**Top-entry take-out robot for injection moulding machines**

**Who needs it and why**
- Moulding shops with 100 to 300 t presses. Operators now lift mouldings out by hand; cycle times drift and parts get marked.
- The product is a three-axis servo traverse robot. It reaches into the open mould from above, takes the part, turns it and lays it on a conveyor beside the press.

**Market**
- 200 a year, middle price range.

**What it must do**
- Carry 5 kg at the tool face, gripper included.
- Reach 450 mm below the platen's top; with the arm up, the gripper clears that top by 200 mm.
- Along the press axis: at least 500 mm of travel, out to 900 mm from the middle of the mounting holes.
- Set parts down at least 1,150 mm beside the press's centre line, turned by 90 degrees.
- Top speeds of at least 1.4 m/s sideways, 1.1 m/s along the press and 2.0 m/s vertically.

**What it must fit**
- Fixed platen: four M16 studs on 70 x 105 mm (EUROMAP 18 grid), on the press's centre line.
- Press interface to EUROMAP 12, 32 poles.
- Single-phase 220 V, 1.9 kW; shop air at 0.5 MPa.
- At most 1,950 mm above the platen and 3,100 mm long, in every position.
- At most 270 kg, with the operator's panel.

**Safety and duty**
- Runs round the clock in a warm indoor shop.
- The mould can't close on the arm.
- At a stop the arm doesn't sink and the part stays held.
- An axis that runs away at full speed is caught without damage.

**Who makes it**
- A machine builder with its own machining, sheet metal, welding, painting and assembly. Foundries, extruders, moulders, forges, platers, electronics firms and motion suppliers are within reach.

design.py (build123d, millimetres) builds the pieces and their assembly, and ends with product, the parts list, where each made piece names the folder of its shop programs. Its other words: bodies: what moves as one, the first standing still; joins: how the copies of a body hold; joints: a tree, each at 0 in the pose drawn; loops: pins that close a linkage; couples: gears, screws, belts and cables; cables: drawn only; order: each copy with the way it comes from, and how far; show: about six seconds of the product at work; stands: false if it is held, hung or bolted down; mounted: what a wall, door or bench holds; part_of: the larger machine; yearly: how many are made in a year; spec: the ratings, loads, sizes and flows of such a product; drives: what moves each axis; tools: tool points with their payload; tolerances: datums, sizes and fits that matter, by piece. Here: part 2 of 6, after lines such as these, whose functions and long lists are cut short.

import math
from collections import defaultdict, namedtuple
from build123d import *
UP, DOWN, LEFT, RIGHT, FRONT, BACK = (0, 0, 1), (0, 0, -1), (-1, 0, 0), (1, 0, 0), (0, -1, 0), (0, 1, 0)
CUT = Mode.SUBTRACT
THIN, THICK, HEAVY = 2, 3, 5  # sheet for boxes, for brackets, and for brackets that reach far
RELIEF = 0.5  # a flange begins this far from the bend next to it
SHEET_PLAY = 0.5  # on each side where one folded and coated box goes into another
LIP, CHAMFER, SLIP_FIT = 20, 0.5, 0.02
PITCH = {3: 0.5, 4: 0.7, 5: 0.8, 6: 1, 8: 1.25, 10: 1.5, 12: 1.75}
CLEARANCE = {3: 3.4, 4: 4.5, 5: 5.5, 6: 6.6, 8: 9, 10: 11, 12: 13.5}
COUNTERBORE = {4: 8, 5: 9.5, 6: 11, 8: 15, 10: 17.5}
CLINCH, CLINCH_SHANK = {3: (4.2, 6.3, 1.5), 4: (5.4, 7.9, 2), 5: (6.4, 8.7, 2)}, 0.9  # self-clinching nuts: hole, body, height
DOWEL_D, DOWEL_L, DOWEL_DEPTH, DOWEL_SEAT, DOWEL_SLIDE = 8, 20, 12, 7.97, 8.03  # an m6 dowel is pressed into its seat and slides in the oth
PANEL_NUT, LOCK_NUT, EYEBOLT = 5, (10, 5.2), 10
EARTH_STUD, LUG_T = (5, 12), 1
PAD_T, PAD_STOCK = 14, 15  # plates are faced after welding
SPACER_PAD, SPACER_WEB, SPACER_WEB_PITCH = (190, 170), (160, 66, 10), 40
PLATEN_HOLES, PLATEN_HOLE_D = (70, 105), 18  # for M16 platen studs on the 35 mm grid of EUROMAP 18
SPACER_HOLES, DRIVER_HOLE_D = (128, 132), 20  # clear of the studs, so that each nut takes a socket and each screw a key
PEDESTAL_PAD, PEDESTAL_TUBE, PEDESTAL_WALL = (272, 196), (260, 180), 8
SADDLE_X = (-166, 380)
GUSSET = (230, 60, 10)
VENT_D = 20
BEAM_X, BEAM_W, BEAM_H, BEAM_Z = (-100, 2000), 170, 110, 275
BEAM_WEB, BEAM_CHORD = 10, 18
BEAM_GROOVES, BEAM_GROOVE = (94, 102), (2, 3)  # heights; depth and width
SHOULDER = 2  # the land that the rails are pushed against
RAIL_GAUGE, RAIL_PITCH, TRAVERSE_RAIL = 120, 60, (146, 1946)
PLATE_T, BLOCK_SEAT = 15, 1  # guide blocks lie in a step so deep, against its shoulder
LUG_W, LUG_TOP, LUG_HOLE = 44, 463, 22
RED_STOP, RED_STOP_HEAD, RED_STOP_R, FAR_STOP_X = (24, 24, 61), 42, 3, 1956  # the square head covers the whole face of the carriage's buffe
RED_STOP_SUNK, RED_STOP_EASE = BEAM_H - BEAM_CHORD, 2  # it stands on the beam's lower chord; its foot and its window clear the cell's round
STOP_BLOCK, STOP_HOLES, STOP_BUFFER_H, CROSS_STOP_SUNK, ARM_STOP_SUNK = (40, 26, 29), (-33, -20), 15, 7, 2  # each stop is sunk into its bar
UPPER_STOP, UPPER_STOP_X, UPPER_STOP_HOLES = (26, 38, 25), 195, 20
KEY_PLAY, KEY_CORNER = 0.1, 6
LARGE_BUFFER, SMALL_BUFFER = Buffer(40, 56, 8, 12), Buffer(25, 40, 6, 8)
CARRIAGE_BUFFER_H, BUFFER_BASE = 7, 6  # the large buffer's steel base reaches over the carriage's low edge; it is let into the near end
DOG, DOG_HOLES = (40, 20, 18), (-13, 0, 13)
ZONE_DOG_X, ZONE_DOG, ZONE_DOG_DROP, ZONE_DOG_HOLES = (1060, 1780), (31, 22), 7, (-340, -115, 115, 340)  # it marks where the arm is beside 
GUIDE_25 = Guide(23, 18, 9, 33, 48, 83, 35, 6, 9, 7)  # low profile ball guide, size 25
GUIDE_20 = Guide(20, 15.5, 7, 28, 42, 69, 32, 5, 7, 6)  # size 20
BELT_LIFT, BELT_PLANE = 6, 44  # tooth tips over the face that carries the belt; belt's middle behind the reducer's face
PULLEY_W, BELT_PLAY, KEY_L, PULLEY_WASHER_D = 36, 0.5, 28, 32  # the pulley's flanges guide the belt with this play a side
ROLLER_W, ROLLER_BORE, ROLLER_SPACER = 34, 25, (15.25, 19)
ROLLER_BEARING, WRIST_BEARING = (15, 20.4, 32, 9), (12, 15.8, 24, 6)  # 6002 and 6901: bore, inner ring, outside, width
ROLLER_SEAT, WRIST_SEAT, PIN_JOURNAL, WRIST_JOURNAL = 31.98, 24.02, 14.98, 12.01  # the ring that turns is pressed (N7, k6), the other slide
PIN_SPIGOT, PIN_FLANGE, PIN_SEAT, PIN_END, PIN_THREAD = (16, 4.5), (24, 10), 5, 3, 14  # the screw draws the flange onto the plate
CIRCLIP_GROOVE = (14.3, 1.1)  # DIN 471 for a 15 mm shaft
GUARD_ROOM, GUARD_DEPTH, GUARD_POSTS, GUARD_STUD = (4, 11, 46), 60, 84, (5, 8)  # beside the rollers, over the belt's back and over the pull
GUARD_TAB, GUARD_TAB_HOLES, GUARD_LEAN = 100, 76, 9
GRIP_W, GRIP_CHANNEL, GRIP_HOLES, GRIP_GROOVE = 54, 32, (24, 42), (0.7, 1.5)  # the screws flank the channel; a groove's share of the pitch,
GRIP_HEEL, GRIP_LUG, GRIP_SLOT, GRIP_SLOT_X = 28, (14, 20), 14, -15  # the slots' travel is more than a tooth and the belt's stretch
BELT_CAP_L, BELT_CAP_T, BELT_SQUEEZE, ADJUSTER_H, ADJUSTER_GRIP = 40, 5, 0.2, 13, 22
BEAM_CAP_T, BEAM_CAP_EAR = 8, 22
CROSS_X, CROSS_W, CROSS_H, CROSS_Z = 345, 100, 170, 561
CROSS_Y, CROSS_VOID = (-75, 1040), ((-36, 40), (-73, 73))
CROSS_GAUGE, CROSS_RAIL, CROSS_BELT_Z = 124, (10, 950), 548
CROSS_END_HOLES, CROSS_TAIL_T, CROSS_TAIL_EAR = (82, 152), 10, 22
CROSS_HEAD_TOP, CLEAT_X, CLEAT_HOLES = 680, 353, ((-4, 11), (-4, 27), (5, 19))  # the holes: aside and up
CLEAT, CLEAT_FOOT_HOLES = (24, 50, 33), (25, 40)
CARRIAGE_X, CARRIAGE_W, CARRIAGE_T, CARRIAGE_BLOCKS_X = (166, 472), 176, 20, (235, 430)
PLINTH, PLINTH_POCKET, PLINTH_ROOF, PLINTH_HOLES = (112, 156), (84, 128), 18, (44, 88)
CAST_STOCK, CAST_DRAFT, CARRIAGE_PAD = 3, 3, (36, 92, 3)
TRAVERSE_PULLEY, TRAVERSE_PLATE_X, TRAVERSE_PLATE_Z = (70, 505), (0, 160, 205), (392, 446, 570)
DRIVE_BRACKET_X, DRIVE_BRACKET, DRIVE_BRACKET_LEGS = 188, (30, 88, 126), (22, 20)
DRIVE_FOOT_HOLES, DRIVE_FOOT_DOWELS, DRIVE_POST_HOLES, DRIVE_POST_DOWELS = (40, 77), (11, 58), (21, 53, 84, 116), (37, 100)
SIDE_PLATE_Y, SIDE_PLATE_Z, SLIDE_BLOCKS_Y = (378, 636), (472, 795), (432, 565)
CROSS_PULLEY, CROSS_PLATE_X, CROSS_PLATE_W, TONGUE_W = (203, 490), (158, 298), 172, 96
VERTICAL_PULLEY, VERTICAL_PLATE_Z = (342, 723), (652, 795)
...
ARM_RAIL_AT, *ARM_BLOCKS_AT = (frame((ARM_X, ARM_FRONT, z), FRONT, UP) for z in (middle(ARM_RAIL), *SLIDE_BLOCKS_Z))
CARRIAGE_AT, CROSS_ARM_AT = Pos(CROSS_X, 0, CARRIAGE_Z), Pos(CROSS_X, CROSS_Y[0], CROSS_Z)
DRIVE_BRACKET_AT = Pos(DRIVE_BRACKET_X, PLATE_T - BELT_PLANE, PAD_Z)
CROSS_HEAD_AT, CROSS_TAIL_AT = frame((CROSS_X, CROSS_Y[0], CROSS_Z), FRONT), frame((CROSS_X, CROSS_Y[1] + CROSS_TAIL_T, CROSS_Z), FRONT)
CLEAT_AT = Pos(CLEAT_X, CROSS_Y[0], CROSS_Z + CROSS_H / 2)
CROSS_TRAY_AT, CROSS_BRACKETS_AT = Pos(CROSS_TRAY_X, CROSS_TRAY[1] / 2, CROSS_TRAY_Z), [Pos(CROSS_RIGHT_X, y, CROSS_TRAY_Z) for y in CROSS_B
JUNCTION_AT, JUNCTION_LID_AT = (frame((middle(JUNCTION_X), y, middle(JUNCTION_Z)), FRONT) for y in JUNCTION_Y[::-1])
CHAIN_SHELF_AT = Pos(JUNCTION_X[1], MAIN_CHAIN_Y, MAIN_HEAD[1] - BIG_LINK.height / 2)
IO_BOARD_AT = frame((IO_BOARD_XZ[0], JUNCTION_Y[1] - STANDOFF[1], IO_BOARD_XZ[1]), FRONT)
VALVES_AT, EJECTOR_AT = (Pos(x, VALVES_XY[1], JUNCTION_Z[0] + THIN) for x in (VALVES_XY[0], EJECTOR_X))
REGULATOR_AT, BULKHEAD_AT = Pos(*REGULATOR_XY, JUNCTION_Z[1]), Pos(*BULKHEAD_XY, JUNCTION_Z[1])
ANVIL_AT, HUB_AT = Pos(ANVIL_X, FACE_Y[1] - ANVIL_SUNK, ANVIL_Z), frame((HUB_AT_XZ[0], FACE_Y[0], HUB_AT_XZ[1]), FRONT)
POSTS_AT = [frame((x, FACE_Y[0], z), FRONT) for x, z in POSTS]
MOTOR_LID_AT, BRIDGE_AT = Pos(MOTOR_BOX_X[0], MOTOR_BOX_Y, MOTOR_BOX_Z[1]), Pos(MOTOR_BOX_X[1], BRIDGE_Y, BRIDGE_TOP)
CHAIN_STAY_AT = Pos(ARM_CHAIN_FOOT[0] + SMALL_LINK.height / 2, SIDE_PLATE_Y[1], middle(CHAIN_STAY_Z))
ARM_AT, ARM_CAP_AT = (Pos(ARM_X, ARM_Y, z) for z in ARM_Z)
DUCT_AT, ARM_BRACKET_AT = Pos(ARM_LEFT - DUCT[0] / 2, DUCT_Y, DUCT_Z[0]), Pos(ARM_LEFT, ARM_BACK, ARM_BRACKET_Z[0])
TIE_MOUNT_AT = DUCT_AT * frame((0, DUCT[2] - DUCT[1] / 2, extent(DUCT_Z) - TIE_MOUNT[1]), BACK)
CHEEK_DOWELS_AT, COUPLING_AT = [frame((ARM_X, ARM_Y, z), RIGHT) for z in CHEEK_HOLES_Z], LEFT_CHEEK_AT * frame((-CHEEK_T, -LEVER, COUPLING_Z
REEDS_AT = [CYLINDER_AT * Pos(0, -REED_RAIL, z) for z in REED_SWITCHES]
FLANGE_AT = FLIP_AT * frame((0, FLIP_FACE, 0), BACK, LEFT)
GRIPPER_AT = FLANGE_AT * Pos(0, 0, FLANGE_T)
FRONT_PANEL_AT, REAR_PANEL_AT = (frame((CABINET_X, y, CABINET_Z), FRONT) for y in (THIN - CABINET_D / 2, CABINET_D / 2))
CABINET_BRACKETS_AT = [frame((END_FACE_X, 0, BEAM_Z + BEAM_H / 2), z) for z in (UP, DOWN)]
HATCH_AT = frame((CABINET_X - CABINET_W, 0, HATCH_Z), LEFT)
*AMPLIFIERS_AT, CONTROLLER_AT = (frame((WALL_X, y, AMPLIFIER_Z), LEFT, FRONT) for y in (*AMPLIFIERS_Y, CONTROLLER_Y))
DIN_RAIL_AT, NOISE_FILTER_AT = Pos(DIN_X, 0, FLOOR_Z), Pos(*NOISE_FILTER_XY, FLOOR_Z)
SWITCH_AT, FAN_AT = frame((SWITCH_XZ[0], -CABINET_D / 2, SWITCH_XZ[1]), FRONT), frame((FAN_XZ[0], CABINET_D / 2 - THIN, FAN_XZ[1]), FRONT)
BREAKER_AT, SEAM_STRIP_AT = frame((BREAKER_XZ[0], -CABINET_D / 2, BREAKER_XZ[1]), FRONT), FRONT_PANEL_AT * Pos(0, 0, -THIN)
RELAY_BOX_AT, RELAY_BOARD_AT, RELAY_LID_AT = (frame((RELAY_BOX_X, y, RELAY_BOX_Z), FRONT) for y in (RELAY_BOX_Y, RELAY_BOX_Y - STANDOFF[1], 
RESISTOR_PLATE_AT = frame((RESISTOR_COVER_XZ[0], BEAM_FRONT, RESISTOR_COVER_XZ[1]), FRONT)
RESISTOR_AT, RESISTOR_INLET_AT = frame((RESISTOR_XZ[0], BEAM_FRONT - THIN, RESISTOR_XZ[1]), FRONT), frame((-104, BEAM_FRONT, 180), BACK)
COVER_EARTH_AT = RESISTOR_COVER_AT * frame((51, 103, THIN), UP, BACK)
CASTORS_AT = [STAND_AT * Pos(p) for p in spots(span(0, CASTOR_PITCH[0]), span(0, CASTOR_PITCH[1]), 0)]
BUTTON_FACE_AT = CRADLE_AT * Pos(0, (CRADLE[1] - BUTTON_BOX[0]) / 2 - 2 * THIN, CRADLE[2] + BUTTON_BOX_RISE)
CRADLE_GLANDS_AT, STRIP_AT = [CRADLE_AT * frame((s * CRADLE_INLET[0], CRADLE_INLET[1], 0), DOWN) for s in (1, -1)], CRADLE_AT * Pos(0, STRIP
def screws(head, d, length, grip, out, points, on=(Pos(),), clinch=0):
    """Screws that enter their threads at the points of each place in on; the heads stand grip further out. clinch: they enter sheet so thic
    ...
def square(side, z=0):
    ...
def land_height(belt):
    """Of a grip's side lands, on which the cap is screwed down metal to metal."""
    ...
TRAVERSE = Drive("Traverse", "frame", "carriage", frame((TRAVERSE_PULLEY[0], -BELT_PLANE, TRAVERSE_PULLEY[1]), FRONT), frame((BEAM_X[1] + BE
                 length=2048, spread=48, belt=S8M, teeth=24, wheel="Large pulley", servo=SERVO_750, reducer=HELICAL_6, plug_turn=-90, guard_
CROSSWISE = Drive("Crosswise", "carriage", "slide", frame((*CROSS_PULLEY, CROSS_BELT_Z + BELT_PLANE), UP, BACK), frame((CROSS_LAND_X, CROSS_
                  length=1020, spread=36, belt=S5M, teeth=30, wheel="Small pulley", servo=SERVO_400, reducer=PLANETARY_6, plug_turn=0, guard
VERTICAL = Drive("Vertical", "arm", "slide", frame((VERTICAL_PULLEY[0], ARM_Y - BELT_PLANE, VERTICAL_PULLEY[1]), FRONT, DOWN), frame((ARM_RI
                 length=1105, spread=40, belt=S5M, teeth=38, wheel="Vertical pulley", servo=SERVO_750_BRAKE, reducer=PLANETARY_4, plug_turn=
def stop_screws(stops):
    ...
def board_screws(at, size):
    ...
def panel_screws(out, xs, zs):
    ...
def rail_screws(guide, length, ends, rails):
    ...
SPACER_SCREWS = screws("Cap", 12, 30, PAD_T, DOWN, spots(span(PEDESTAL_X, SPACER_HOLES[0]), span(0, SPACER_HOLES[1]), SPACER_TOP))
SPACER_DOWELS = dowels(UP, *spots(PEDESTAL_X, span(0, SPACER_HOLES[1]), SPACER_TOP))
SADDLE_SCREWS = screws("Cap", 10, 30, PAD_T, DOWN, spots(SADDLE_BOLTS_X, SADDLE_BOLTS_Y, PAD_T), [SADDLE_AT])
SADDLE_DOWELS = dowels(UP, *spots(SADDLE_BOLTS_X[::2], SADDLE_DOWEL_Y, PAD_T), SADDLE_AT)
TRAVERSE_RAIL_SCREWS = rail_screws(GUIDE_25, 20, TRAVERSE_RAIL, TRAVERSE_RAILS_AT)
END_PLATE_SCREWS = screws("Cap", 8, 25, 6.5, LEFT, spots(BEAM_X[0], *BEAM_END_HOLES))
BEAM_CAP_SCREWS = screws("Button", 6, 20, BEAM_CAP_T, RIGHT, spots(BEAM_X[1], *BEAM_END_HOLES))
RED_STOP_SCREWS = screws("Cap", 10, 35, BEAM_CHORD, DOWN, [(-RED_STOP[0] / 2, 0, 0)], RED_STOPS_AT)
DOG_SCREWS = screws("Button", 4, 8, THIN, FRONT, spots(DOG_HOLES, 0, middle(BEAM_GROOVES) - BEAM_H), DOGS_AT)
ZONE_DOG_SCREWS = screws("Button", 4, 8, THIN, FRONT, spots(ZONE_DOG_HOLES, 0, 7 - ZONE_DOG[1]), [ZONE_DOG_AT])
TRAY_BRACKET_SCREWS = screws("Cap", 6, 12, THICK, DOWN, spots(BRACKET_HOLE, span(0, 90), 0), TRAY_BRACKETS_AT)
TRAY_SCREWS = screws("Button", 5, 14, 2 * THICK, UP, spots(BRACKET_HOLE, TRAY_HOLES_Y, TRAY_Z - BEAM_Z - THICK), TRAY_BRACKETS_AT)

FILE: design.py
CARRIAGE_SCREWS = screws("Cap", 6, 20, 13, UP, square(GUIDE_25.holes, GUIDE_25.height), TRAVERSE_BLOCKS_AT)
PLINTH_SCREWS = screws("Cap", 8, 30, PLINTH_ROOF - 2, DOWN, spots(span(CROSS_X, PLINTH_HOLES[0]), (0, *span(0, PLINTH_HOLES[1])), CROSS_UNDER_Z))
PLINTH_DOWELS = dowels(UP, *spots(CROSS_X, span(0, PLINTH_HOLES[1]), CROSS_UNDER_Z))
DRIVE_BRACKET_SCREWS = screws("Cap", 8, 35, DRIVE_BRACKET_LEGS[1], UP, spots(0, DRIVE_FOOT_HOLES, 0), [DRIVE_BRACKET_AT])
DRIVE_BRACKET_DOWELS = dowels(UP, *spots(0, DRIVE_FOOT_DOWELS, 0), DRIVE_BRACKET_AT)
TRAVERSE_PLATE_SCREWS = screws("Cap", 8, 30, PLATE_T, FRONT, spots(0, 0, DRIVE_POST_HOLES), [DRIVE_BRACKET_AT])
TRAVERSE_PLATE_DOWELS = dowels(BACK, *spots(0, 0, DRIVE_POST_DOWELS), DRIVE_BRACKET_AT)
GUARD_TAB_SCREWS = screws("Button", 4, 8, THIN, UP, spots(span(TRAVERSE_PULLEY[0], GUARD_TAB_HOLES), PLATE_T / 2 - BELT_PLANE, TRAVERSE_PLATE_Z[2]))
CROSS_RAIL_SCREWS = rail_screws(GUIDE_20, 16, CROSS_RAIL, CROSS_RAILS_AT)
CROSS_HEAD_SCREWS, CROSS_TAIL_SCREWS = (screws("Cap", 6, 20, grip, out, spots(span(CROSS_X, CROSS_END_HOLES[0]), y, span(CROSS_Z, CROSS_END_HOLES[1]))) for y, grip, out in zip(CROSS_Y, (8, CROSS_TAIL_T), (FRONT, BACK)))
CLEAT_SCREWS = screws("Button", 5, 25, PLATE_T, FRONT, [(x, 0, z) for x, z in CLEAT_HOLES], [CLEAT_AT])
CLEAT_FOOT_SCREWS = screws("Cap", 6, 30, 20, UP, spots(0, CLEAT_FOOT_HOLES, 0), [CLEAT_AT])
CROSS_BRACKET_SCREWS = screws("Cap", 6, 12, THICK, RIGHT, spots(0, BRACKET_HOLE, (-45, -75)), CROSS_BRACKETS_AT)
CROSS_TRAY_SCREWS = screws("Button", 4, 12, THIN + THICK, UP, spots(span(CROSS_TRAY_X - CROSS_RIGHT_X, 93), BRACKET_HOLE, -THICK), CROSS_BRACKETS_AT)
JUNCTION_SCREWS = screws("Cap", 6, 12, THIN, FRONT, spots(span(CROSS_X, 56), JUNCTION_Y[1], span(CROSS_Z, 100)))
JUNCTION_LID_SCREWS = screws("Button", 4, 6, THIN, UP, spots(span(0, extent(JUNCTION_X) - LIP), span(0, extent(JUNCTION_Z) - 24), 0), [JUNCTION_LID_AT], THIN)
CHAIN_SHELF_SCREWS = screws("Button", 4, 12, THIN + THICK, RIGHT, spots(-THIN, (0, *span(0, 56)), -BRACKET_HOLE), [CHAIN_SHELF_AT])
IO_BOARD_SCREWS, RELAY_BOARD_SCREWS = board_screws(IO_BOARD_AT, IO_BOARD), board_screws(RELAY_BOARD_AT, RELAY_BOARD)
VALVE_SCREWS = screws("Button", 4, 8, THIN, DOWN, spots(span(0, 90), 0, 0), [VALVES_AT])
EJECTOR_SCREWS = screws("Button", 4, 8, THIN, DOWN, spots(0, span(0, 40), 0), [EJECTOR_AT])
REGULATOR_SCREWS = screws("Cap", 4, 50, REGULATOR[2] - 2, UP, spots(26, span(0, 28), 0), [REGULATOR_AT], THIN)
BULKHEAD_SCREWS = screws("Button", 4, 6, THIN, UP, spots(span(0, 70), 21, 0), [BULKHEAD_AT], THIN)

SIDE_PLATE_SCREWS = screws("Cap", 5, 16, 10, UP, square(GUIDE_20.holes, GUIDE_20.height), CROSS_BLOCKS_AT)
ARM_BLOCK_SCREWS = screws("Cap", 5, 16, 10, UP, square(GUIDE_20.holes, GUIDE_20.height), ARM_BLOCKS_AT)
CROSSWISE_PLATE_SCREWS = screws("Cap", 6, 20, 8, RIGHT, spots(SIDE_X[0], span(CROSS_PULLEY[1], CROSS_PLATE_W - 40), TONGUE_Z))
CROSSWISE_PLATE_DOWELS = dowels(LEFT, *spots(SIDE_X[0], span(CROSS_PULLEY[1], CROSS_PLATE_W - 14), TONGUE_Z))
FACE_PLATE_SCREWS = screws("Cap", 6, 20, 8, RIGHT, spots(SIDE_X[0], middle(FACE_Y), (575, 660, 695, 728)))
FACE_PLATE_DOWELS = dowels(LEFT, *spots(SIDE_X[0], middle(FACE_Y), (615, 775)))
VERTICAL_PLATE_SCREWS = screws("Cap", 6, 20, 8, LEFT, spots(SIDE_X[1], SIDE_PLATE_Y[1] - PLATE_T / 2, (661, 712, 734, 785)))
VERTICAL_PLATE_DOWELS = dowels(RIGHT, *spots(SIDE_X[1], SIDE_PLATE_Y[1] - PLATE_T / 2, span(VERTICAL_PULLEY[1], 48)))
ANVIL_SCREWS = screws("Cap", 8, 30, PLATE_T - ANVIL_SUNK, FRONT, spots(0, 0, span(0, 22)), [ANVIL_AT])
SLIDE_COVER_SCREWS = screws("Button", 5, 12, THIN, UP, [(0, 0, POST_L)], POSTS_AT)
HUB_SCREWS = screws("Cap", 4, 16, 8, UP, spots(0, span(0, HUB[1] - 12), 0), [HUB_AT])
MOTOR_BOX_SCREWS = screws("Button", 5, 10, THICK, RIGHT, spots(MOTOR_BOX_X[1] - THICK, SIDE_PLATE_Y[1] - PLATE_T / 2, (696, 760, 838)))
MOTOR_LID_SCREWS = [screws("Button", 4, 8, THIN, UP, spots(MOTOR_LID_HOLES_X, y, MOTOR_BOX_Z[1]), clinch=t) for y, t in ((MOTOR_BOX_Y + 12, THICK), (SIDE_PLATE_Y[1] - PLATE_T / 2, 0))]
BRIDGE_SCREWS = screws("Button", 5, 8, THICK, RIGHT, spots(0, -BRIDGE_TAB[1], (-46, -17)) + spots(0, (96, 132), -BRIDGE_TAB[1]), [BRIDGE_AT], THICK)
CHAIN_STAY_SCREWS = screws("Button", 5, 12, HEAVY, BACK, spots((66, 86), 0, 0), [CHAIN_STAY_AT])

ARM_RAIL_SCREWS = rail_screws(GUIDE_20, 16, ARM_RAIL, [ARM_RAIL_AT])
ARM_CAP_SCREWS = screws("Cap", 5, 16, ARM_CAP_T, UP, square(ARM_CAP_HOLES), [ARM_CAP_AT])
UPPER_STOP_SCREWS = screws("Cap", 5, 30, UPPER_STOP[2] - 6, UP, spots(0, span(0, UPPER_STOP_HOLES), 0), [UPPER_STOP_AT])
DUCT_SCREWS = screws("Cap", 5, 10, DUCT[2], LEFT, spots(ARM_LEFT, DUCT_Y - 4, span(middle(DUCT_Z), extent(DUCT_Z) - 50)))
TIE_MOUNT_SCREW = screws("Button", 4, 6, DUCT[2], DOWN, [(0, 0, 0)], [TIE_MOUNT_AT])
ARM_BRACKET_SCREWS = screws("Cap", 5, 10, THICK, LEFT, spots(0, -22, (10, 30, 50, 70)), [ARM_BRACKET_AT])
LEFT_CHEEK_SCREWS, RIGHT_CHEEK_SCREWS = (screws("Cap", 6, 16, 5.5, out, spots(x, span(ARM_Y, CHEEK_HOLE_PITCH), CHEEK_HOLES_Z)) for x, out in zip(span(ARM_X, WRIST_W), (LEFT, RIGHT)))
COUPLING_SCREWS = screws("Cap", 3, 20, COUPLING[2], UP, spots(span(0, COUPLING[0] - 8), 0, 0), [COUPLING_AT])
FLANGE_SCREWS = screws("Cap", 6, 16, 3.5, UP, spots(span(0, FLANGE_HOLES[0]), span(0, FLANGE_HOLES[1]), 0), [FLANGE_AT])
GRIPPER_SCREWS = screws("Cap", 6, 16, GRIPPER_T, UP, square(TOOL_HOLES), [GRIPPER_AT])
FLANGE_DOWELS, GRIPPER_DOWELS = dowels(UP, *spots(0, span(0, FLANGE_DOWEL_PITCH), 0), FLANGE_AT), dowels(UP, *TOOL_DOWEL_HOLES, GRIPPER_AT)
REED_SCREWS = screws("Button", 3, 8, 5, FRONT, [(0, 0, 6)], REEDS_AT)

CABINET_BRACKET_SCREWS = screws("Cap", 8, 16, HEAVY, LEFT, spots(0, 26, span(0, 50)), CABINET_BRACKETS_AT)
CABINET_SCREWS = screws("Cap", 8, 20, THICK + HEAVY, LEFT, spots(CABINET_X + HEAVY, span(0, CABINET_HOLES[0]), span(BEAM_Z + BEAM_H / 2, CABINET_HOLES[1])))
FRONT_PANEL_SCREWS, SWITCH_PANEL_SCREWS = panel_screws(FRONT, PANEL_SCREWS_X[:2], PANEL_SCREWS_Z[2:]), panel_screws(FRONT, PANEL_SCREWS_X[2:], PANEL_SCREWS_Z[:2])
REAR_PANEL_SCREWS = panel_screws(BACK, PANEL_SCREWS_X, PANEL_SCREWS_Z)
SEAM_SCREWS = screws("Button", 4, 6, THIN, UP, [(*hole, 0) for hole in SEAM_HOLES], [FRONT_PANEL_AT], THIN)
BREAKER_SCREWS = screws("Button", 3, 8, BREAKER_BEZEL[2], UP, spots(span(0, BREAKER_BEZEL[0] - 7), span(0, BREAKER_BEZEL[1] - 8), 0), [BREAKER_AT], THIN)
HATCH_SCREWS = screws("Button", 4, 6, THIN, UP, spots((0, *span(0, HATCH[0] - HATCH_RIM)), span(0, HATCH[1] - HATCH_RIM), 0), [HATCH_AT], THIN)
AMPLIFIER_SCREWS = screws("Button", 5, 10, 5, UP, spots(0, span(0, AMPLIFIER[1] - 12), 0), [*AMPLIFIERS_AT, CONTROLLER_AT], THICK)
DIN_RAIL_SCREWS = screws("Button", 4, 6, 1, UP, spots(0, span(0, DIN_L - 12), 0), [DIN_RAIL_AT], THICK)
NOISE_FILTER_SCREWS = screws("Button", 4, 6, 1, UP, spots(0, span(0, 100), 0), [NOISE_FILTER_AT], THICK)
EARTH_SCREW = screws("Button", 5, 10, LUG_T, BACK, [(BEAM_X[0] + 40, -BEAM_FRONT, BEAM_Z + BEAM_H / 2)])  # on a spot that is masked from the coat
COVER_EARTH_SCREW = screws("Button", 5, 10, THIN + LUG_T, DOWN, [(0, 0, LUG_T)], [COVER_EARTH_AT])
FAN_SCREWS = screws("Button", 4, 35, THIN + FAN[1], DOWN, square(FAN_HOLES, FAN[1]), [FAN_AT])
RELAY_BOX_SCREWS = screws("Button", 4, 8, THICK, LEFT, spots(CABINET_X, RELAY_BOX_Y - 25, span(RELAY_BOX_Z, 80)), clinch=THIN)
RELAY_LID_SCREWS = screws("Button", 4, 8, THICK, UP, spots(span(0, 48), span(0, RELAY_BOX[1] - LIP), 0), [RELAY_LID_AT], THIN)
FILTER_BRACKET_SCREWS = screws("Button", 5, 10, HEAVY, FRONT, spots(-162, RELAY_LID_Y - THICK, (280, 302)), clinch=THICK)
RESISTOR_PLATE_SCREWS = screws("Cap", 5, 10, THIN, FRONT, spots(span(RESISTOR_XZ[0], 60), BEAM_FRONT, span(BEAM_Z + BEAM_H / 2, 44)))
RESISTOR_SCREWS = screws("Button", 4, 6, THIN, UP, spots(0, span(0, RESISTOR[1] - 14), 0), [RESISTOR_AT], THIN)
RESISTOR_PLATE_W, BUTTON_BOX_W = (width - 2 * (THIN + SHEET_PLAY) for width in (RESISTOR_COVER[0], CRADLE[0]))
RESISTOR_COVER_SCREWS = [screws("Button", 4, 8, THIN + SHEET_PLAY, out, spots(x, span(0, 220), 12), [RESISTOR_PLATE_AT], THIN) for x, out in zip(span(0, RESISTOR_PLATE_W), (LEFT, RIGHT))]
CASTOR_SCREWS = screws("Button", 4, 12, THICK + CASTOR_PLATE[1], UP, square(CASTOR_HOLES, STAND_TOP - THICK - CASTOR_PLATE[1]), CASTORS_AT)
STRIP_SCREWS = screws("Button", 3, 8, 4.5, UP, spots(span(0, STRIP[0] - 8), 0, 0), [STRIP_AT], THIN)
BUTTON_BOX_SCREWS = [screws("Button", 4, 8, THIN + SHEET_PLAY, out, spots(x, span(0, 40), -BUTTON_BOX_RISE - 8), [BUTTON_FACE_AT], THIN) for x, out in zip(span(0, BUTTON_BOX_W), (LEFT, RIGHT))]


# ---------------------------------------------------------------- cable chains
class Chain:
    """A cable chain. at: the middle of its first joint, x along the fixed run, z toward the moving run. head: the last joint's x and z there."""

    def __init__(self, name, size, link, count, at, head, fixed, moving, lanes=(0,), bend=None, head_piece=None):
        self.name, self.size, self.link, self.count, self.at, self.head = name, size, link, count, at, head
        self.fixed, self.moving, self.lanes, self.bend, self.head_piece = fixed, moving, lanes, bend, head_piece or f"{size} chain head"
        self.bodies = [f"{name} link {k + 1}" for k in range(count)]
        self.places, pivot = [], at * Pos(0, 0, link.hinge)
        for turn in self.turns(0):
            self.places.append(pivot * Rot(0, -turn, 0) * Pos(0, 0, -link.hinge))
            pivot = self.places[-1] * Pos(link.pitch, 0, link.hinge)
        self.foot_at, self.head_at = at * Pos(-link.end, 0, 0), at * Pos(head[0], 0, head[1]) * Rot(0, 180, 0)

    def headings(self, start, shape):
        """Links lie straight up to link number start. A sagging chain then bends to shape degrees and eases on to its head; the others bend evenly over shape links."""
        if not self.bend:
            lean = max(start + shape - self.count, 0)  # a bend that has reached the head tightens, and draws the straight run over by so many degrees
            return [lean + min(max((k - start + lean) / shape, 0), 1) * (180 - lean) for k in range(self.count)]
        end = start + shape / self.bend
        return [max(k - start, 0) * self.bend if k < end else shape + (180 - MAIN_DROOP - shape) * (k - end) / (self.count - end) for k in range(self.count)]

    def turns(self, travel):
        """The angle at each pivot when the axis has moved by travel."""
        def miss(start, shape):
            angles = [math.radians(a) for a in self.headings(start, shape)]
            return self.link.pitch * sum(map(math.cos, angles)) - self.head[0] - travel, self.link.pitch * sum(map(math.sin, angles)) - across

        across = self.head[1] - 2 * self.link.hinge
        half_turn = math.pi * across / 2 / self.link.pitch
        start, shape, nudge = (self.count - half_turn + (self.head[0] + travel) / self.link.pitch) / 2, 160 if self.bend else half_turn, 0.001
        for _ in range(30):
            (x, z), (xa, za), (xb, zb) = miss(start, shape), miss(start + nudge, shape), miss(start, shape + nudge)
            area = ((xa - x) * (zb - z) - (xb - x) * (za - z)) / nudge
            start, shape = start - (x * (zb - z) - z * (xb - x)) / area, shape - (z * (xa - x) - x * (za - z)) / area
        angles = self.headings(start, shape)
        return [b - a for a, b in zip([0, *angles], angles)]

    def abreast(self, at):
        return [at * Pos(0, y, 0) for y in self.lanes]

    def pivot(self, at):
        return at * Pos(0, self.lanes[0], self.link.hinge)

    def end_screws(self, end, side, t):
        """Screws through a bracket t thick into an end link; side 1: from inside the loop."""
        return screws("Cap", self.link.screw, 20 if t > HEAVY else 10, t, (0, 0, side), end_holes(self.link, side * self.link.height / 2), self.abreast(end))


def end_holes(link, z):
    return spots(link.end / 2, span(0, link.width - link.wall), z)


MAIN_FOOT_Z = TRAY_Z + THICK + BIG_LINK.height / 2
MAIN_CHAIN = Chain("traverse", "Large", BIG_LINK, MAIN_LINKS, Pos(MAIN_FOOT_X, MAIN_CHAIN_Y, MAIN_FOOT_Z), (MAIN_HEAD[0] - MAIN_FOOT_X, MAIN_HEAD[1] - MAIN_FOOT_Z), "frame", "carriage", bend=MAIN_BEND)
CROSS_CHAIN = Chain("crosswise", "Small", SMALL_LINK, CROSS_LINKS, frame((CROSS_TRAY_X, CROSS_FOOT_Y, CROSS_TRAY_Z + THIN + SMALL_LINK.height / 2), UP, BACK), (CROSS_HEAD_Y - CROSS_FOOT_Y, CROSS_LOOP), "carriage", "slide", span(0, TWIN_PITCH))

ARM_CHAIN = Chain("vertical", "Small", SMALL_LINK, ARM_LINKS, frame(ARM_CHAIN_FOOT, LEFT, UP), (ARM_CHAIN_HEAD_Z - ARM_CHAIN_FOOT[2], ARM_LOOP), "slide", "arm", head_piece="Long chain head")
CHAINS = MAIN_CHAIN, CROSS_CHAIN, ARM_CHAIN
MAIN_FOOT_SCREWS, CROSS_FOOT_SCREWS, ARM_FOOT_SCREWS = (chain.end_screws(chain.foot_at, -1, t) for chain, t in zip(CHAINS, (THICK, THIN, HEAVY)))
MAIN_HEAD_SCREWS, CROSS_CHAIN_HEAD_SCREWS, ARM_HEAD_SCREWS = (chain.end_screws(chain.head_at, side, t) for chain, side, t in zip(CHAINS, (1, -1, 1), (THICK, THICK + TOW_BAR[2], THICK)))


# ---------------------------------------------------------------- features, each added to the piece being built
def block(xs, ys, zs, mode=Mode.ADD):
    with Locations((middle(xs), middle(ys), middle(zs))):
        Box(abs(extent(xs)), abs(extent(ys)), abs(extent(zs)), mode=mode)


def rod(d, zs, on=(Pos(),), mode=Mode.ADD):
    """A cylinder along z of each place."""
    with Locations(*(at * Pos(0, 0, middle(zs)) for at in on)):
        Cylinder(d / 2, abs(extent(zs)), mode=mode)


def prism(plane, corners, depth, radius=0, mode=Mode.ADD):
    """An outline with rounded corners, extruded between two offsets of its plane."""
    with BuildSketch(plane.offset(depth[0])) as outline:
        Polygon(*corners, align=None)
        if radius:
            fillet(outline.vertices(), radius)
    extrude(outline.sketch, extent(depth), dir=plane.z_dir, mode=mode)


def slab(xs, ys, depth, radius, plane=Plane.XY, mode=Mode.ADD):
    prism(plane, [(xs[0], ys[0]), (xs[1], ys[0]), (xs[1], ys[1]), (xs[0], ys[1])], depth, radius, mode)


def hexagon(across, zs, mode=Mode.ADD):
    with BuildSketch(Plane.XY.offset(zs[0])) as outline:
        RegularPolygon(across / 2, 6, major_radius=False)
    extrude(outline.sketch, extent(zs), mode=mode)


def slots(plane, centres, size, depth, turn=0):
    with BuildSketch(plane.offset(depth[0])) as outline:
        with Locations(*centres):
            SlotOverall(*size, rotation=turn)
    extrude(outline.sketch, extent(depth), mode=CUT)


def folded(plane, corners, t, depth, radii=None):
    """Sheet bent at right angles, left of the line through the corners; inner radii are one thickness unless given."""
    lefts = [(Vector(b) - Vector(a)).normalized().rotate(Axis.Z, 90) * t for a, b in zip(corners, corners[1:])]
    near = [Vector(c) for c in corners]
    far = [c + a + b for c, a, b in zip(near, [Vector(), *lefts], [*lefts, Vector()])]
    with BuildSketch(plane.offset(depth[0])) as section:
        Polygon(*near, *far[::-1], align=None)
        for k in range(1, len(corners) - 1):
            inner, outer = (far[k], near[k]) if lefts[k - 1].cross(lefts[k]).Z > 0 else (near[k], far[k])
            radius = radii[k - 1] if radii else t
            fillet(section.vertices().sort_by_distance(inner)[0], radius)
            fillet(section.vertices().sort_by_distance(outer)[0], radius + t)
    extrude(section.sketch, extent(depth), dir=plane.z_dir)


def pan(width, height, t, x_walls, y_walls, x_lip=0, y_lip=0):
    """A sheet box on z = 0 with walls of the given heights (0: none) at -x, +x and -y, +y, lips turned inward, and closed corners."""
    bend = 2 * t + RELIEF
    for plane, size, across, walls, others, lip, corner in ((Plane.XZ, width, height, x_walls, y_walls[::-1], x_lip, t + 0.3), (Plane.YZ, height, width, y_walls, x_walls, y_lip, 0)):
        if not any(walls):
            continue
        ends = [[(s * size / 2, 0)] + [(s * size / 2, wall)] * bool(wall) + [(s * (size / 2 - lip), wall)] * bool(lip) for s, wall in zip((-1, 1), walls)]
        folded(plane, ends[0][::-1] + ends[1], t, [s * (across / 2 - bend * bool(other)) for s, other in zip((-1, 1), others)])
        for s, wall in zip((-1, 1), walls):
            if wall:
                slab((s * size / 2, s * (size / 2 - t)), (bend, wall - bend * bool(lip)), [e * (across / 2 - corner * bool(other)) for e, other in zip((-1, 1), others)], 0, plane)


def bore(at, places, d, zs):
    """Holes at places of the product, in the piece that stands at at."""
    rod(d, zs, [at.inverse() * place for place in places], CUT)


def clearance(at, *patterns):
    for s in patterns:
        bore(at, s.places, CLEARANCE[s.d], (0, s.grip))


def counterbored(at, *patterns, depth=20):
    clearance(at, *patterns)
    for s in patterns:
        bore(at, s.places, COUNTERBORE[s.d], (s.grip, s.grip + depth))


def thread_depth(s):
    return math.ceil(s.length - s.grip + 3.5 * PITCH[s.d])


def tapped(at, *patterns, depth=None):
    for s in patterns:
        bore(at, s.places, s.d, (-(depth or thread_depth(s)), 0))


def clinch_holes(at, *patterns):
    for s in patterns:
        bore(at, s.places, CLINCH[s.d][0], (-s.clinch, 0))


def dowel_seats(at, *pairs, depth=DOWEL_DEPTH):
    bore(at, sum(pairs, []), DOWEL_SEAT, (-depth, 0))


def dowel_holes(at, *pairs, depth=DOWEL_DEPTH):
    bore(at, sum(pairs, []), DOWEL_SLIDE, (0, depth))


def buffer_holes(at, places, buffer):
    bore(at, places, buffer.thread, (-buffer.stud - 4, 0))


def stud_holes(at, *places):
    bore(at, places, EARTH_STUD[0], (-THICK, 0))


ALONG_X = [frame((0, 0, 0), RIGHT)]


# ---------------------------------------------------------------- made pieces: spacer, pedestal and beam
def make_spacer_foot():
    with BuildPart() as foot:
        slab(span(0, SPACER_PAD[0]), span(0, SPACER_PAD[1]), (0, PAD_T), 4)
        with GridLocations(*PLATEN_HOLES, 2, 2):
            Hole(PLATEN_HOLE_D / 2)
        with GridLocations(*SPACER_HOLES, 2, 2):
            Hole(DRIVER_HOLE_D / 2)
    return foot.part


def make_spacer_head():
    with BuildPart() as head:
        slab(span(0, SPACER_PAD[0]), span(0, SPACER_PAD[1]), (0, PAD_T), 4)
        Hole(VENT_D / 2)
        clearance(SPACER_HEAD_AT, SPACER_SCREWS)
        dowel_seats(SPACER_HEAD_AT, SPACER_DOWELS, depth=PAD_T)
    return head.part


def make_spacer_web():
    with BuildPart() as web:
        Box(*SPACER_WEB)
    return web.part


def make_pedestal_foot():
    with BuildPart() as foot:
        slab(span(0, PEDESTAL_PAD[0]), span(0, PEDESTAL_PAD[1]), (0, PAD_T), 6)
        Hole(VENT_D / 2)
        tapped(PEDESTAL_FOOT_AT, SPACER_SCREWS)
        dowel_holes(PEDESTAL_FOOT_AT, SPACER_DOWELS, depth=PAD_T)
    return foot.part


def make_pedestal_tube():
    with BuildPart() as tube:
        with BuildSketch():
            RectangleRounded(*PEDESTAL_TUBE, 2 * PEDESTAL_WALL)
            RectangleRounded(*less(PEDESTAL_TUBE, 2 * PEDESTAL_WALL), PEDESTAL_WALL, mode=CUT)
        extrude(amount=TUBE_H)
    return tube.part


def make_pedestal_saddle():
    with BuildPart() as saddle:
        slab(SADDLE_X, span(0, PEDESTAL_PAD[1]), (0, PAD_T), 6)
        clearance(SADDLE_AT, SADDLE_SCREWS)
        dowel_seats(SADDLE_AT, SADDLE_DOWELS, depth=PAD_T)
    return saddle.part


def make_pedestal_gusset():
    length, height, t = GUSSET
    with BuildPart() as gusset:
        prism(Plane.XY, [(0, -t), (0, -height), (length, -t), (length, 0), (t, 0)], span(0, t))
    return gusset.part


def beam_section(seat_stock=0):
    """The two-cell extrusion; the rail seats are milled from seat_stock."""
    with BuildSketch(Plane.YZ) as section:
        Rectangle(BEAM_W, BEAM_H + seat_stock, align=(Align.CENTER, Align.MIN))
        fillet(section.vertices().group_by(Axis.Y)[0], 6)
        Rectangle(RAIL_GAUGE - GUIDE_25.rail_w, BEAM_H + SHOULDER, align=(Align.CENTER, Align.MIN))
        cell = (BEAM_W - 3 * BEAM_WEB) / 2
        with Locations(*spots(span(0, cell + BEAM_WEB), BEAM_H / 2, 0)):
            RectangleRounded(cell, BEAM_H - 2 * BEAM_CHORD, 6, mode=CUT)
        with Locations(*spots(span(0, BEAM_W - BEAM_GROOVE[0]), BEAM_GROOVES, 0)):
            Rectangle(*BEAM_GROOVE, mode=CUT)
    return section.sketch


def make_beam():
    with BuildPart() as beam:
        extrude(beam_section(), extent(BEAM_X))
        for xs, ys in RED_STOP_KEYS:
            slab(xs, ys, (BEAM_H - BEAM_CHORD - RED_STOP_EASE, BEAM_H + SHOULDER), KEY_CORNER, mode=CUT)
        clearance(BEAM_AT, RED_STOP_SCREWS)
        tapped(BEAM_AT, TRAVERSE_RAIL_SCREWS, TRAVERSE.grip_screws, TRAVERSE.anchor_screws)
        tapped(BEAM_AT, SADDLE_SCREWS, TRAY_BRACKET_SCREWS, END_PLATE_SCREWS, BEAM_CAP_SCREWS, DOG_SCREWS, ZONE_DOG_SCREWS)
        tapped(BEAM_AT, RESISTOR_PLATE_SCREWS, EARTH_SCREW, depth=BEAM_WEB + 2)
        bore(BEAM_AT, [BEAM_EYE_AT], EYEBOLT, (-BEAM_CHORD, 0))
        dowel_holes(BEAM_AT, SADDLE_DOWELS, depth=BEAM_CHORD)
    return beam.part


def make_beam_end_plate():
    """Carries the cabinet, and ends in a lifting lug."""
    half, lug, top = BEAM_W / 2, LUG_W / 2, LUG_TOP - BEAM_Z
    with BuildPart() as plate:
        prism(Plane.XY, [(-half, 0), (half, 0), (half, BEAM_H), (lug, BEAM_H), (lug, top), (-lug, top), (-lug, BEAM_H), (-half, BEAM_H)], (0, PLATE_T), 9)
        with Locations((0, top - lug)):
            Hole(LUG_HOLE / 2)
        counterbored(END_PLATE_AT, END_PLATE_SCREWS)
        tapped(END_PLATE_AT, CABINET_BRACKET_SCREWS, depth=PLATE_T)
    return plate.part


def make_beam_cap():
    """The belt's adjuster bears on its ear."""
    half, ear, top = BEAM_W / 2, GRIP_W / 2, BEAM_H + BEAM_CAP_EAR
    with BuildPart() as cap:
        prism(Plane.XY, [(-half, 0), (half, 0), (half, BEAM_H), (ear, BEAM_H), (ear, top), (-ear, top), (-ear, BEAM_H), (-half, BEAM_H)], (0, BEAM_CAP_T), 6)
        clearance(BEAM_CAP_AT, BEAM_CAP_SCREWS, TRAVERSE.adjuster)
    return cap.part


def angle_block(plane, heel, toe, height, legs, width):
    """An upright from heel on and a foot out to toe, as thick as legs says, with a round root."""
    root = (heel + legs[0], legs[1])
    with BuildSketch(plane) as outline:
        Polygon((heel, 0), (toe, 0), (toe, root[1]), root, (root[0], height), (heel, height), align=None)
        fillet(outline.vertices().sort_by_distance(root)[0], 8)
        fillet(outline.vertices().group_by(Axis.Y)[-1], 3)
    extrude(outline.sketch, width / 2, both=True)


def make_end_stop(corner=RED_STOP_R):
    """A buffer of the carriage lands on it; it goes through a window in the beam's top, so that both chords take the blow."""
    xs, ys, zs = (-RED_STOP[0], 0), span(0, RED_STOP[1]), (0, RED_STOP_SUNK + RED_STOP[2])
    with BuildPart() as stop:
        block(xs, ys, zs)
        chamfer(stop.edges().filter_by(Axis.X).group_by(Axis.Z)[0], RED_STOP_EASE)
        slab(xs, ys, zs, corner, mode=Mode.INTERSECT)
        slab(xs, span(0, RED_STOP_HEAD), (zs[1] - RED_STOP_HEAD, zs[1]), 1)
        tapped(RED_STOPS_AT[0], RED_STOP_SCREWS)
    return stop.part


def make_stop_block():
    """Holds a buffer, and is the target of a limit sensor."""
    with BuildPart() as stop:
        slab((-STOP_BLOCK[0], 0), span(0, STOP_BLOCK[1]), (0, STOP_BLOCK[2]), 2)
        counterbored(Pos(), stop_screws([Pos()]))
        buffer_holes(Pos(), [STOP_BUFFER], SMALL_BUFFER)
    return stop.part


def make_sensor_dog():
    with BuildPart() as dog:
        folded(Plane.YZ, [(0, -DOG[2]), (0, 0), (-DOG[1], 0)], THIN, span(0, DOG[0]))
        clearance(DOGS_AT[0], DOG_SCREWS)
    return dog.part


def make_zone_dog():
    with BuildPart() as dog:
        folded(Plane.YZ, [(0, -ZONE_DOG[1]), (0, 0), (-ZONE_DOG[0], 0)], THIN, span(0, extent(ZONE_DOG_X)))
        clearance(ZONE_DOG_AT, ZONE_DOG_SCREWS)
    return dog.part


def make_chain_tray():
    # An extruded channel, as the brake is too short to fold it
    with BuildPart() as tray:
        with BuildSketch(Plane.YZ):
            Rectangle(extent(TRAY_Y), TRAY_H, align=(Align.CENTER, Align.MIN))
            with Locations((0, THICK)):
                Rectangle(extent(TRAY_Y) - 2 * THICK, TRAY_H, align=(Align.CENTER, Align.MIN), mode=CUT)
        extrude(amount=extent(TRAY_X))
        clearance(TRAY_AT, TRAY_SCREWS, MAIN_FOOT_SCREWS)
    return tray.part


def make_tray_bracket():
    shelf, nose, heel, edge = TRAY_Z - BEAM_Z, TRAY_Y[0] + 5, 70, 2 * THICK + 2
    with BuildPart() as bracket:
        prism(Plane.YZ, [(nose, shelf - edge), (nose, shelf - 22), (BEAM_FRONT, shelf - 42), (heel, shelf), (heel, -edge), (-heel - 15, -edge), (-heel - 15, shelf - edge)], (0, THICK))
        for z, ys in ((0, (-heel, heel)), (shelf, (-TRAY_Y[1], -nose))):
            folded(Plane.XZ, [(BRACKET_FLANGE, z), (0, z), (0, z - 15)], THICK, ys)
        clearance(TRAY_BRACKETS_AT[0], TRAY_BRACKET_SCREWS, TRAY_SCREWS)
    return bracket.part


# ---------------------------------------------------------------- made pieces: belt drives
def drive_seats(drive):
    """The reducer's pilot bore and the seats of both roller pins."""
    rod(drive.reducer.pilot, (-PLATE_T, 0), mode=CUT)
    bore(drive.at, drive.pins, PIN_SPIGOT[0], (-PIN_SEAT, 0))
    clearance(drive.at, drive.pin_screws)


def make_traverse_drive_plate():
    left, step, right = less(TRAVERSE_PLATE_X, TRAVERSE_PULLEY[0])
    bottom, seat, top = less(TRAVERSE_PLATE_Z, TRAVERSE_PULLEY[1])
    with BuildPart() as plate:
        prism(Plane.XY, [(left, bottom), (step, bottom), (step, seat), (right, seat), (right, top), (left, top)], (-PLATE_T, 0), 8)
        drive_seats(TRAVERSE)
        tapped(TRAVERSE.at, TRAVERSE.reducer_screws, GUARD_TAB_SCREWS)
        clearance(TRAVERSE.at, TRAVERSE_PLATE_SCREWS)
        dowel_seats(TRAVERSE.at, TRAVERSE_PLATE_DOWELS, depth=PLATE_T)
        bore(TRAVERSE.at, TRAVERSE.guard_posts, GUARD_STUD[0], (-PLATE_T, 0))
    return plate.part


def make_drive_bracket():
    """Brings the traverse's thrust into the carriage; its foot straddles the belt's line, and comes off from above."""
    width, length, height = DRIVE_BRACKET
    with BuildPart() as bracket:
        angle_block(Plane.YZ, 0, length, height, DRIVE_BRACKET_LEGS, width)
        clearance(DRIVE_BRACKET_AT, DRIVE_BRACKET_SCREWS)
        tapped(DRIVE_BRACKET_AT, TRAVERSE_PLATE_SCREWS, depth=DRIVE_BRACKET_LEGS[0] - 3)
        dowel_holes(DRIVE_BRACKET_AT, DRIVE_BRACKET_DOWELS, TRAVERSE_PLATE_DOWELS)
    return bracket.part


def make_crosswise_drive_plate():
    """Its tongue reaches through the side plate, carries the rollers and meets the buffers."""
    back, tip, seat = (CROSS_PULLEY[0] - x for x in (*CROSS_PLATE_X, SIDE_X[0]))
    with BuildPart() as plate:
        with BuildSketch() as outline:
            with Locations((0, back)):
                Rectangle(CROSS_PLATE_W, back - seat, align=(Align.CENTER, Align.MAX))
                Rectangle(TONGUE_W, back - tip, align=(Align.CENTER, Align.MAX))
            fillet([v for v in outline.vertices().group_by(Axis.Y)[1] if abs(v.X) < CROSS_PLATE_W / 2 - 1] + outline.vertices().group_by(Axis.Y)[-1], 8)
        extrude(amount=-PLATE_T)
        drive_seats(CROSSWISE)
        clearance(CROSSWISE.at, CROSSWISE.reducer_screws)
        tapped(CROSSWISE.at, CROSSWISE_PLATE_SCREWS)
        dowel_holes(CROSSWISE.at, CROSSWISE_PLATE_DOWELS)
        bore(CROSSWISE.at, CROSSWISE.guard_posts, GUARD_STUD[0], (-PLATE_T, 0))
    return plate.part


def make_vertical_drive_plate():
    """Also the rear wall of the motor box."""
    bottom, step, top = (VERTICAL_PULLEY[1] - z for z in (*VERTICAL_PLATE_Z, MOTOR_BOX_Z[1]))
    seat, left, right = less((SIDE_X[1], MOTOR_BOX_X[0] + 1, MOTOR_BOX_X[1] - THICK), VERTICAL_PULLEY[0])
    with BuildPart() as plate:
        with BuildSketch() as outline:
            Polygon((bottom, seat), (bottom, right), (top, right), (top, left), (step, left), (step, seat), align=None)
            fillet([outline.vertices().sort_by_distance((x, left))[0] for x in (step, top)], 8)
        extrude(amount=-PLATE_T)
        drive_seats(VERTICAL)
        clearance(VERTICAL.at, VERTICAL.reducer_screws)
        tapped(VERTICAL.at, VERTICAL_PLATE_SCREWS, MOTOR_BOX_SCREWS, MOTOR_LID_SCREWS[1])
        dowel_holes(VERTICAL.at, VERTICAL_PLATE_DOWELS)
        bore(VERTICAL.at, VERTICAL.guard_posts, GUARD_STUD[0], (-PLATE_T, 0))
        tapped(VERTICAL.at, CHAIN_STAY_SCREWS, depth=PLATE_T)
        bore(VERTICAL.at, [frame((REAR_CABLE_HOLE[0], SIDE_PLATE_Y[1], REAR_CABLE_HOLE[1]), FRONT)], CABLE_HOLE_D, (0, PLATE_T))
    return plate.part


def make_roller(belt):
    with BuildPart() as roller:
        Cylinder(belt.roller / 2, ROLLER_W)
        Hole(ROLLER_BORE / 2)
        for end in span(0, ROLLER_W - ROLLER_BEARING[3]):
            rod(ROLLER_SEAT, span(end, ROLLER_BEARING[3]), mode=CUT)
        rims = roller.edges().filter_by(GeomType.CIRCLE).group_by(Axis.Z)
        chamfer(rims[0] + rims[-1], CHAMFER)
    return roller.part


def make_roller_pin():
    groove = PIN_SHOULDER + ROLLER_W
    with BuildPart() as pin:
        rod(PIN_SPIGOT[0] - SLIP_FIT, (-PIN_SPIGOT[1], 0))
        rod(PIN_FLANGE[0], (0, PIN_FLANGE[1]))
        rod(ROLLER_SPACER[1], (0, PIN_SHOULDER))
        rod(PIN_JOURNAL, (PIN_SHOULDER, groove))
        rod(CIRCLIP_GROOVE[0], (groove, groove + CIRCLIP_GROOVE[1]))
        rod(PIN_JOURNAL, (groove + CIRCLIP_GROOVE[1], PIN_L))
        rims = pin.edges().filter_by(GeomType.CIRCLE).group_by(Axis.Z)
        chamfer(rims[0] + rims[-1], CHAMFER)
        rod(8, less((0, PIN_THREAD), PIN_SPIGOT[1]), mode=CUT)
    return pin.part


def make_roller_spacer():
    with BuildPart() as spacer:
        Cylinder(ROLLER_SPACER[1] / 2, ROLLER_SPACER_L)
        Hole(ROLLER_SPACER[0] / 2)
    return spacer.part


def belt_guard(drive, walls=(GUARD_WALL, GUARD_WALL)):
    """Keeps fingers from where the belt runs onto rollers and pulley."""
    with BuildPart() as guard:
        pan(2 * (drive.spread + GUARD_ROOM[0]) + drive.belt.roller, extent(drive.guard_ys), THIN, walls, (0, GUARD_WALL))
        clearance(drive.guard, drive.guard_screws)
    return guard.part


def make_traverse_belt_guard():
    """Its outer wall leans in to the plate's corner, and a tab laps over the plate's top edge."""
    shell, corner, top = belt_guard(TRAVERSE, (0, GUARD_WALL)), TRAVERSE_PLATE_X[0] - TRAVERSE_PULLEY[0], extent(TRAVERSE.guard_ys) / 2
    leaning = Plane(Pos(corner, top) * Rot(0, 0, -GUARD_LEAN) * frame((0, 0, 0), BACK, LEFT))
    with BuildPart() as guard:
        add(shell)
        slab((-2 * THIN - RELIEF, top), (0, GUARD_WALL), (-3 * top, top), 0, leaning, CUT)
        block((corner, corner + 3 * THIN), (top - 2 * THIN - RELIEF, top), (0, GUARD_WALL), CUT)  # corner relief
        folded(leaning, [(-LIP, 0), (0, 0), (0, GUARD_WALL)], THIN, (THIN - 2 * top, -3 * THIN))
        block(span(0, GUARD_TAB), (top - THIN, top), (GUARD_WALL, GUARD_WALL + PLATE_T))
        clearance(TRAVERSE.guard, GUARD_TAB_SCREWS)
    return guard.part


def make_crosswise_belt_guard():
    return belt_guard(CROSSWISE)


def make_vertical_belt_guard():
    return belt_guard(VERTICAL)


def make_pulley_washer():
    with BuildPart() as washer:
        rod(PULLEY_WASHER_D, (0, THICK))
        Hole(CLEARANCE[6] / 2)
    return washer.part


def belt_bed(belt):
    """A channel for the belt between two lands, with a groove for each tooth."""
    (share, corner), land = GRIP_GROOVE, land_height(belt)
    block((0, belt.grip), span(0, GRIP_W), (0, land))
    slab((-KEY_CORNER, belt.grip + 2 * KEY_CORNER), span(0, GRIP_CHANNEL), (BELT_LIFT + belt.tooth, land), KEY_CORNER, mode=CUT)
    for k in range(belt.grip // belt.pitch):
        slab(span((k + 0.5) * belt.pitch, share * belt.pitch), span(0, GRIP_CHANNEL), (BELT_LIFT, land), corner, mode=CUT)


def belt_grip(drive):
    """The adjuster draws it along by its lug; two screws in the heel's slots then lock it."""
    with BuildPart() as grip:
        block((-GRIP_HEEL, 0), span(0, GRIP_W), (0, land_height(drive.belt)))
        block((-GRIP_HEEL, -KEY_CORNER), span(0, GRIP_LUG[0]), (0, GRIP_LUG[1]))
        belt_bed(drive.belt)
        slots(Plane.XY, spots(GRIP_SLOT_X, span(0, GRIP_HOLES[1]), 0), (GRIP_SLOT + CLEARANCE[6], CLEARANCE[6]), (0, GRIP_LUG[1]))
        tapped(drive.run, drive.cap_screws, depth=GRIP_LUG[1])
        tapped(drive.run, drive.adjuster, depth=GRIP_HEEL - KEY_CORNER)
    return grip.part


def belt_anchor(drive):
    """The belt's fixed end, on round holes."""
    with BuildPart() as anchor:
        belt_bed(drive.belt)
        clearance(drive.anchor, drive.anchor_screws)
    return anchor.part


def make_coarse_belt_grip():
    return belt_grip(TRAVERSE)


def make_fine_belt_grip():
    return belt_grip(CROSSWISE)


def make_coarse_belt_anchor():
    return belt_anchor(TRAVERSE)


def make_fine_belt_anchor():
    return belt_anchor(CROSSWISE)


def make_belt_cap():
    with BuildPart() as cap:
        slab(span(0, BELT_CAP_L), span(0, GRIP_W), (0, BELT_CAP_T), 3)
        with GridLocations(*GRIP_HOLES, 2, 2):
            Hole(CLEARANCE[5] / 2)
    return cap.part


# ---------------------------------------------------------------- made pieces: carriage and crosswise arm
def plinth_pocket():
    with BuildPart() as pocket:
        with BuildSketch(Plane.XY.offset(-CAST_STOCK)):
            RectangleRounded(*PLINTH_POCKET, 10)
        extrude(amount=CROSS_UNDER_Z - CARRIAGE_Z - PLINTH_ROOF + CAST_STOCK, taper=CAST_DRAFT)
        fillet(pocket.faces().sort_by(Axis.Z)[-1].edges(), 4)
    return pocket.part


def carriage_casting(cored=True):
    """As it leaves the sand, with stock under the base, on its ends, and on plinth and pad."""
    top, pocket = CROSS_UNDER_Z - CARRIAGE_Z, plinth_pocket()
    with BuildPart() as casting:
        with BuildSketch(Plane.XY.offset(-CAST_STOCK)):
            with Locations((middle(CARRIAGE_X) - CROSS_X, 0)):
                RectangleRounded(extent(CARRIAGE_X) + 2 * CAST_STOCK, CARRIAGE_W, 10)
        extrude(amount=CARRIAGE_T + CAST_STOCK, taper=CAST_DRAFT)
        with BuildSketch(Plane.XY.offset(CARRIAGE_T)):
            RectangleRounded(*PLINTH, 14)
        extrude(amount=top + CAST_STOCK - CARRIAGE_T, taper=CAST_DRAFT)
        deck = casting.faces().filter_by(Plane.XY).sort_by(Axis.Z)[1]
        fillet(deck.inner_wires()[0].edges(), 5)
        with BuildSketch(Plane.XY.offset(CARRIAGE_T)):
            with Locations(CARRIAGE_PAD_XY):
                RectangleRounded(*CARRIAGE_PAD[:2], 5)
        extrude(amount=CARRIAGE_PAD[2] + CAST_STOCK, taper=CAST_DRAFT)
        deck = casting.faces().filter_by(Plane.XY).sort_by(Axis.Z)[1]
        fillet(deck.inner_wires().sort_by(Axis.X)[0].edges(), 2.5)
        if cored:
            add(pocket, mode=CUT)
    return casting.part


def make_carriage():
    raw, ys = carriage_casting(), span(0, CARRIAGE_W)
    with BuildPart() as carriage:
        add(raw)
        block(less(CARRIAGE_X, CROSS_X), ys, (0, CROSS_UNDER_Z - CARRIAGE_Z), Mode.INTERSECT)
        block(span(CARRIAGE_PAD_XY[0], CARRIAGE_PAD[0]), ys, (PAD_Z - CARRIAGE_Z, PAD_Z - CARRIAGE_Z + 2 * CAST_STOCK), CUT)
        counterbored(CARRIAGE_AT, CARRIAGE_SCREWS, PLINTH_SCREWS)
        tapped(CARRIAGE_AT, DRIVE_BRACKET_SCREWS)
        block(less((CARRIAGE_X[0], CARRIAGE_X[0] + BUFFER_BASE), CROSS_X), (RED_STOPS_Y[0] - RED_STOP_HEAD / 2, CARRIAGE_W / 2), (0, 2 * CARRIAGE_T), CUT)  # seat of the near buffer's base
        buffer_holes(CARRIAGE_AT, CARRIAGE_BUFFERS_AT, LARGE_BUFFER)
        dowel_seats(CARRIAGE_AT, PLINTH_DOWELS, DRIVE_BRACKET_DOWELS, depth=PAD_Z - CARRIAGE_Z)
    return carriage.part


def crosswise_section(seat_stock=0):
    with BuildSketch(Plane.XZ) as section:
        with Locations((CROSS_W / 2, 0)):
            Rectangle(CROSS_W + seat_stock, CROSS_H, align=(Align.MAX, Align.CENTER))
            fillet(section.vertices().group_by(Axis.X)[-1], 4)
            Rectangle(CROSS_W + SHOULDER, CROSS_GAUGE - GUIDE_20.rail_w, align=(Align.MAX, Align.CENTER))
        with Locations((middle(CROSS_VOID[0]), 0)):
            RectangleRounded(*map(extent, CROSS_VOID), 14, mode=CUT)
    return section.sketch

def make_crosswise_arm():
    with BuildPart() as arm:
        extrude(crosswise_section(), extent(CROSS_Y), dir=BACK)
        slab(*CROSS_STOP_KEY, less((CROSS_LAND_X, CROSS_LAND_X + CROSS_STOP_SUNK), CROSS_X), KEY_CORNER, Plane.YZ, CUT)
        tapped(CROSS_ARM_AT, CROSS_RAIL_SCREWS, CROSSWISE.grip_screws, CROSSWISE.anchor_screws, stop_screws(CROSS_STOPS_AT), depth=20)
        tapped(CROSS_ARM_AT, PLINTH_SCREWS, CROSS_BRACKET_SCREWS, CROSS_HEAD_SCREWS, CROSS_TAIL_SCREWS, CLEAT_FOOT_SCREWS)
        bore(CROSS_ARM_AT, [CROSS_EYE_AT], EYEBOLT, (-20, 0))
        dowel_holes(CROSS_ARM_AT, PLINTH_DOWELS, depth=DOWEL_L)
    return arm.part


def make_crosswise_head_plate():
    """Closes the arm and carries the junction box, over which it stands."""
    with BuildPart() as plate:
        slab(span(0, CROSS_W), (-CROSS_H / 2, CROSS_HEAD_TOP - CROSS_Z), (0, PLATE_T), 4)
        counterbored(CROSS_HEAD_AT, CROSS_HEAD_SCREWS)
        clearance(CROSS_HEAD_AT, CLEAT_SCREWS)
        tapped(CROSS_HEAD_AT, JUNCTION_SCREWS, depth=PLATE_T)
    return plate.part


def make_head_cleat():
    # Ties the head plate's top back to the arm against the junction box's overhang
    with BuildPart() as cleat:
        slab(span(0, CLEAT[0]), (0, CLEAT[1]), (0, CLEAT[2]), 2)
        counterbored(CLEAT_AT, CLEAT_FOOT_SCREWS)
        tapped(CLEAT_AT, CLEAT_SCREWS)
    return cleat.part


def make_crosswise_tail_plate():
    with BuildPart() as plate:
        slab((-CROSS_W / 2 - CROSS_TAIL_EAR, CROSS_W / 2), span(0, CROSS_H), (0, CROSS_TAIL_T), 4)
        clearance(CROSS_TAIL_AT, CROSS_TAIL_SCREWS, CROSSWISE.adjuster)
    return plate.part


def make_crosswise_tray():
    side, front = CROSS_TRAY_WALLS
    with BuildPart() as tray:
        pan(*CROSS_TRAY, THIN, (side, side), (front, 0))
        slab(span(0, CROSS_TRAY_SLOT[0]), span(CROSS_TRAY_SLOT_Y - CROSS_TRAY[1] / 2, CROSS_TRAY_SLOT[1]), (0, THIN), 10, mode=CUT)
        clearance(CROSS_TRAY_AT, CROSS_TRAY_SCREWS, CROSS_FOOT_SCREWS)
    return tray.part


def make_crosswise_tray_bracket():
    shelf, edge, heel = span(CROSS_TRAY_X - CROSS_RIGHT_X, CROSS_TRAY[0]), 2 * THICK + 2, (-88, -32)
    with BuildPart() as bracket:
        prism(Plane.XZ, [(edge, -edge), (edge, heel[0]), (20, heel[0]), (shelf[1], -32), (shelf[1], -edge)], (-THICK, 0))
        folded(Plane.YZ, [(BRACKET_FLANGE, 0), (0, 0), (0, -15)], THICK, shelf)
        folded(Plane.XY, [(0, BRACKET_FLANGE), (0, 0), (15, 0)], THICK, heel)
        clearance(CROSS_BRACKETS_AT[0], CROSS_BRACKET_SCREWS, CROSS_TRAY_SCREWS)
    return bracket.part


def standoff_holes(at, board):
    bore(at, board.places, STANDOFF[0], (-STANDOFF[1], 0))
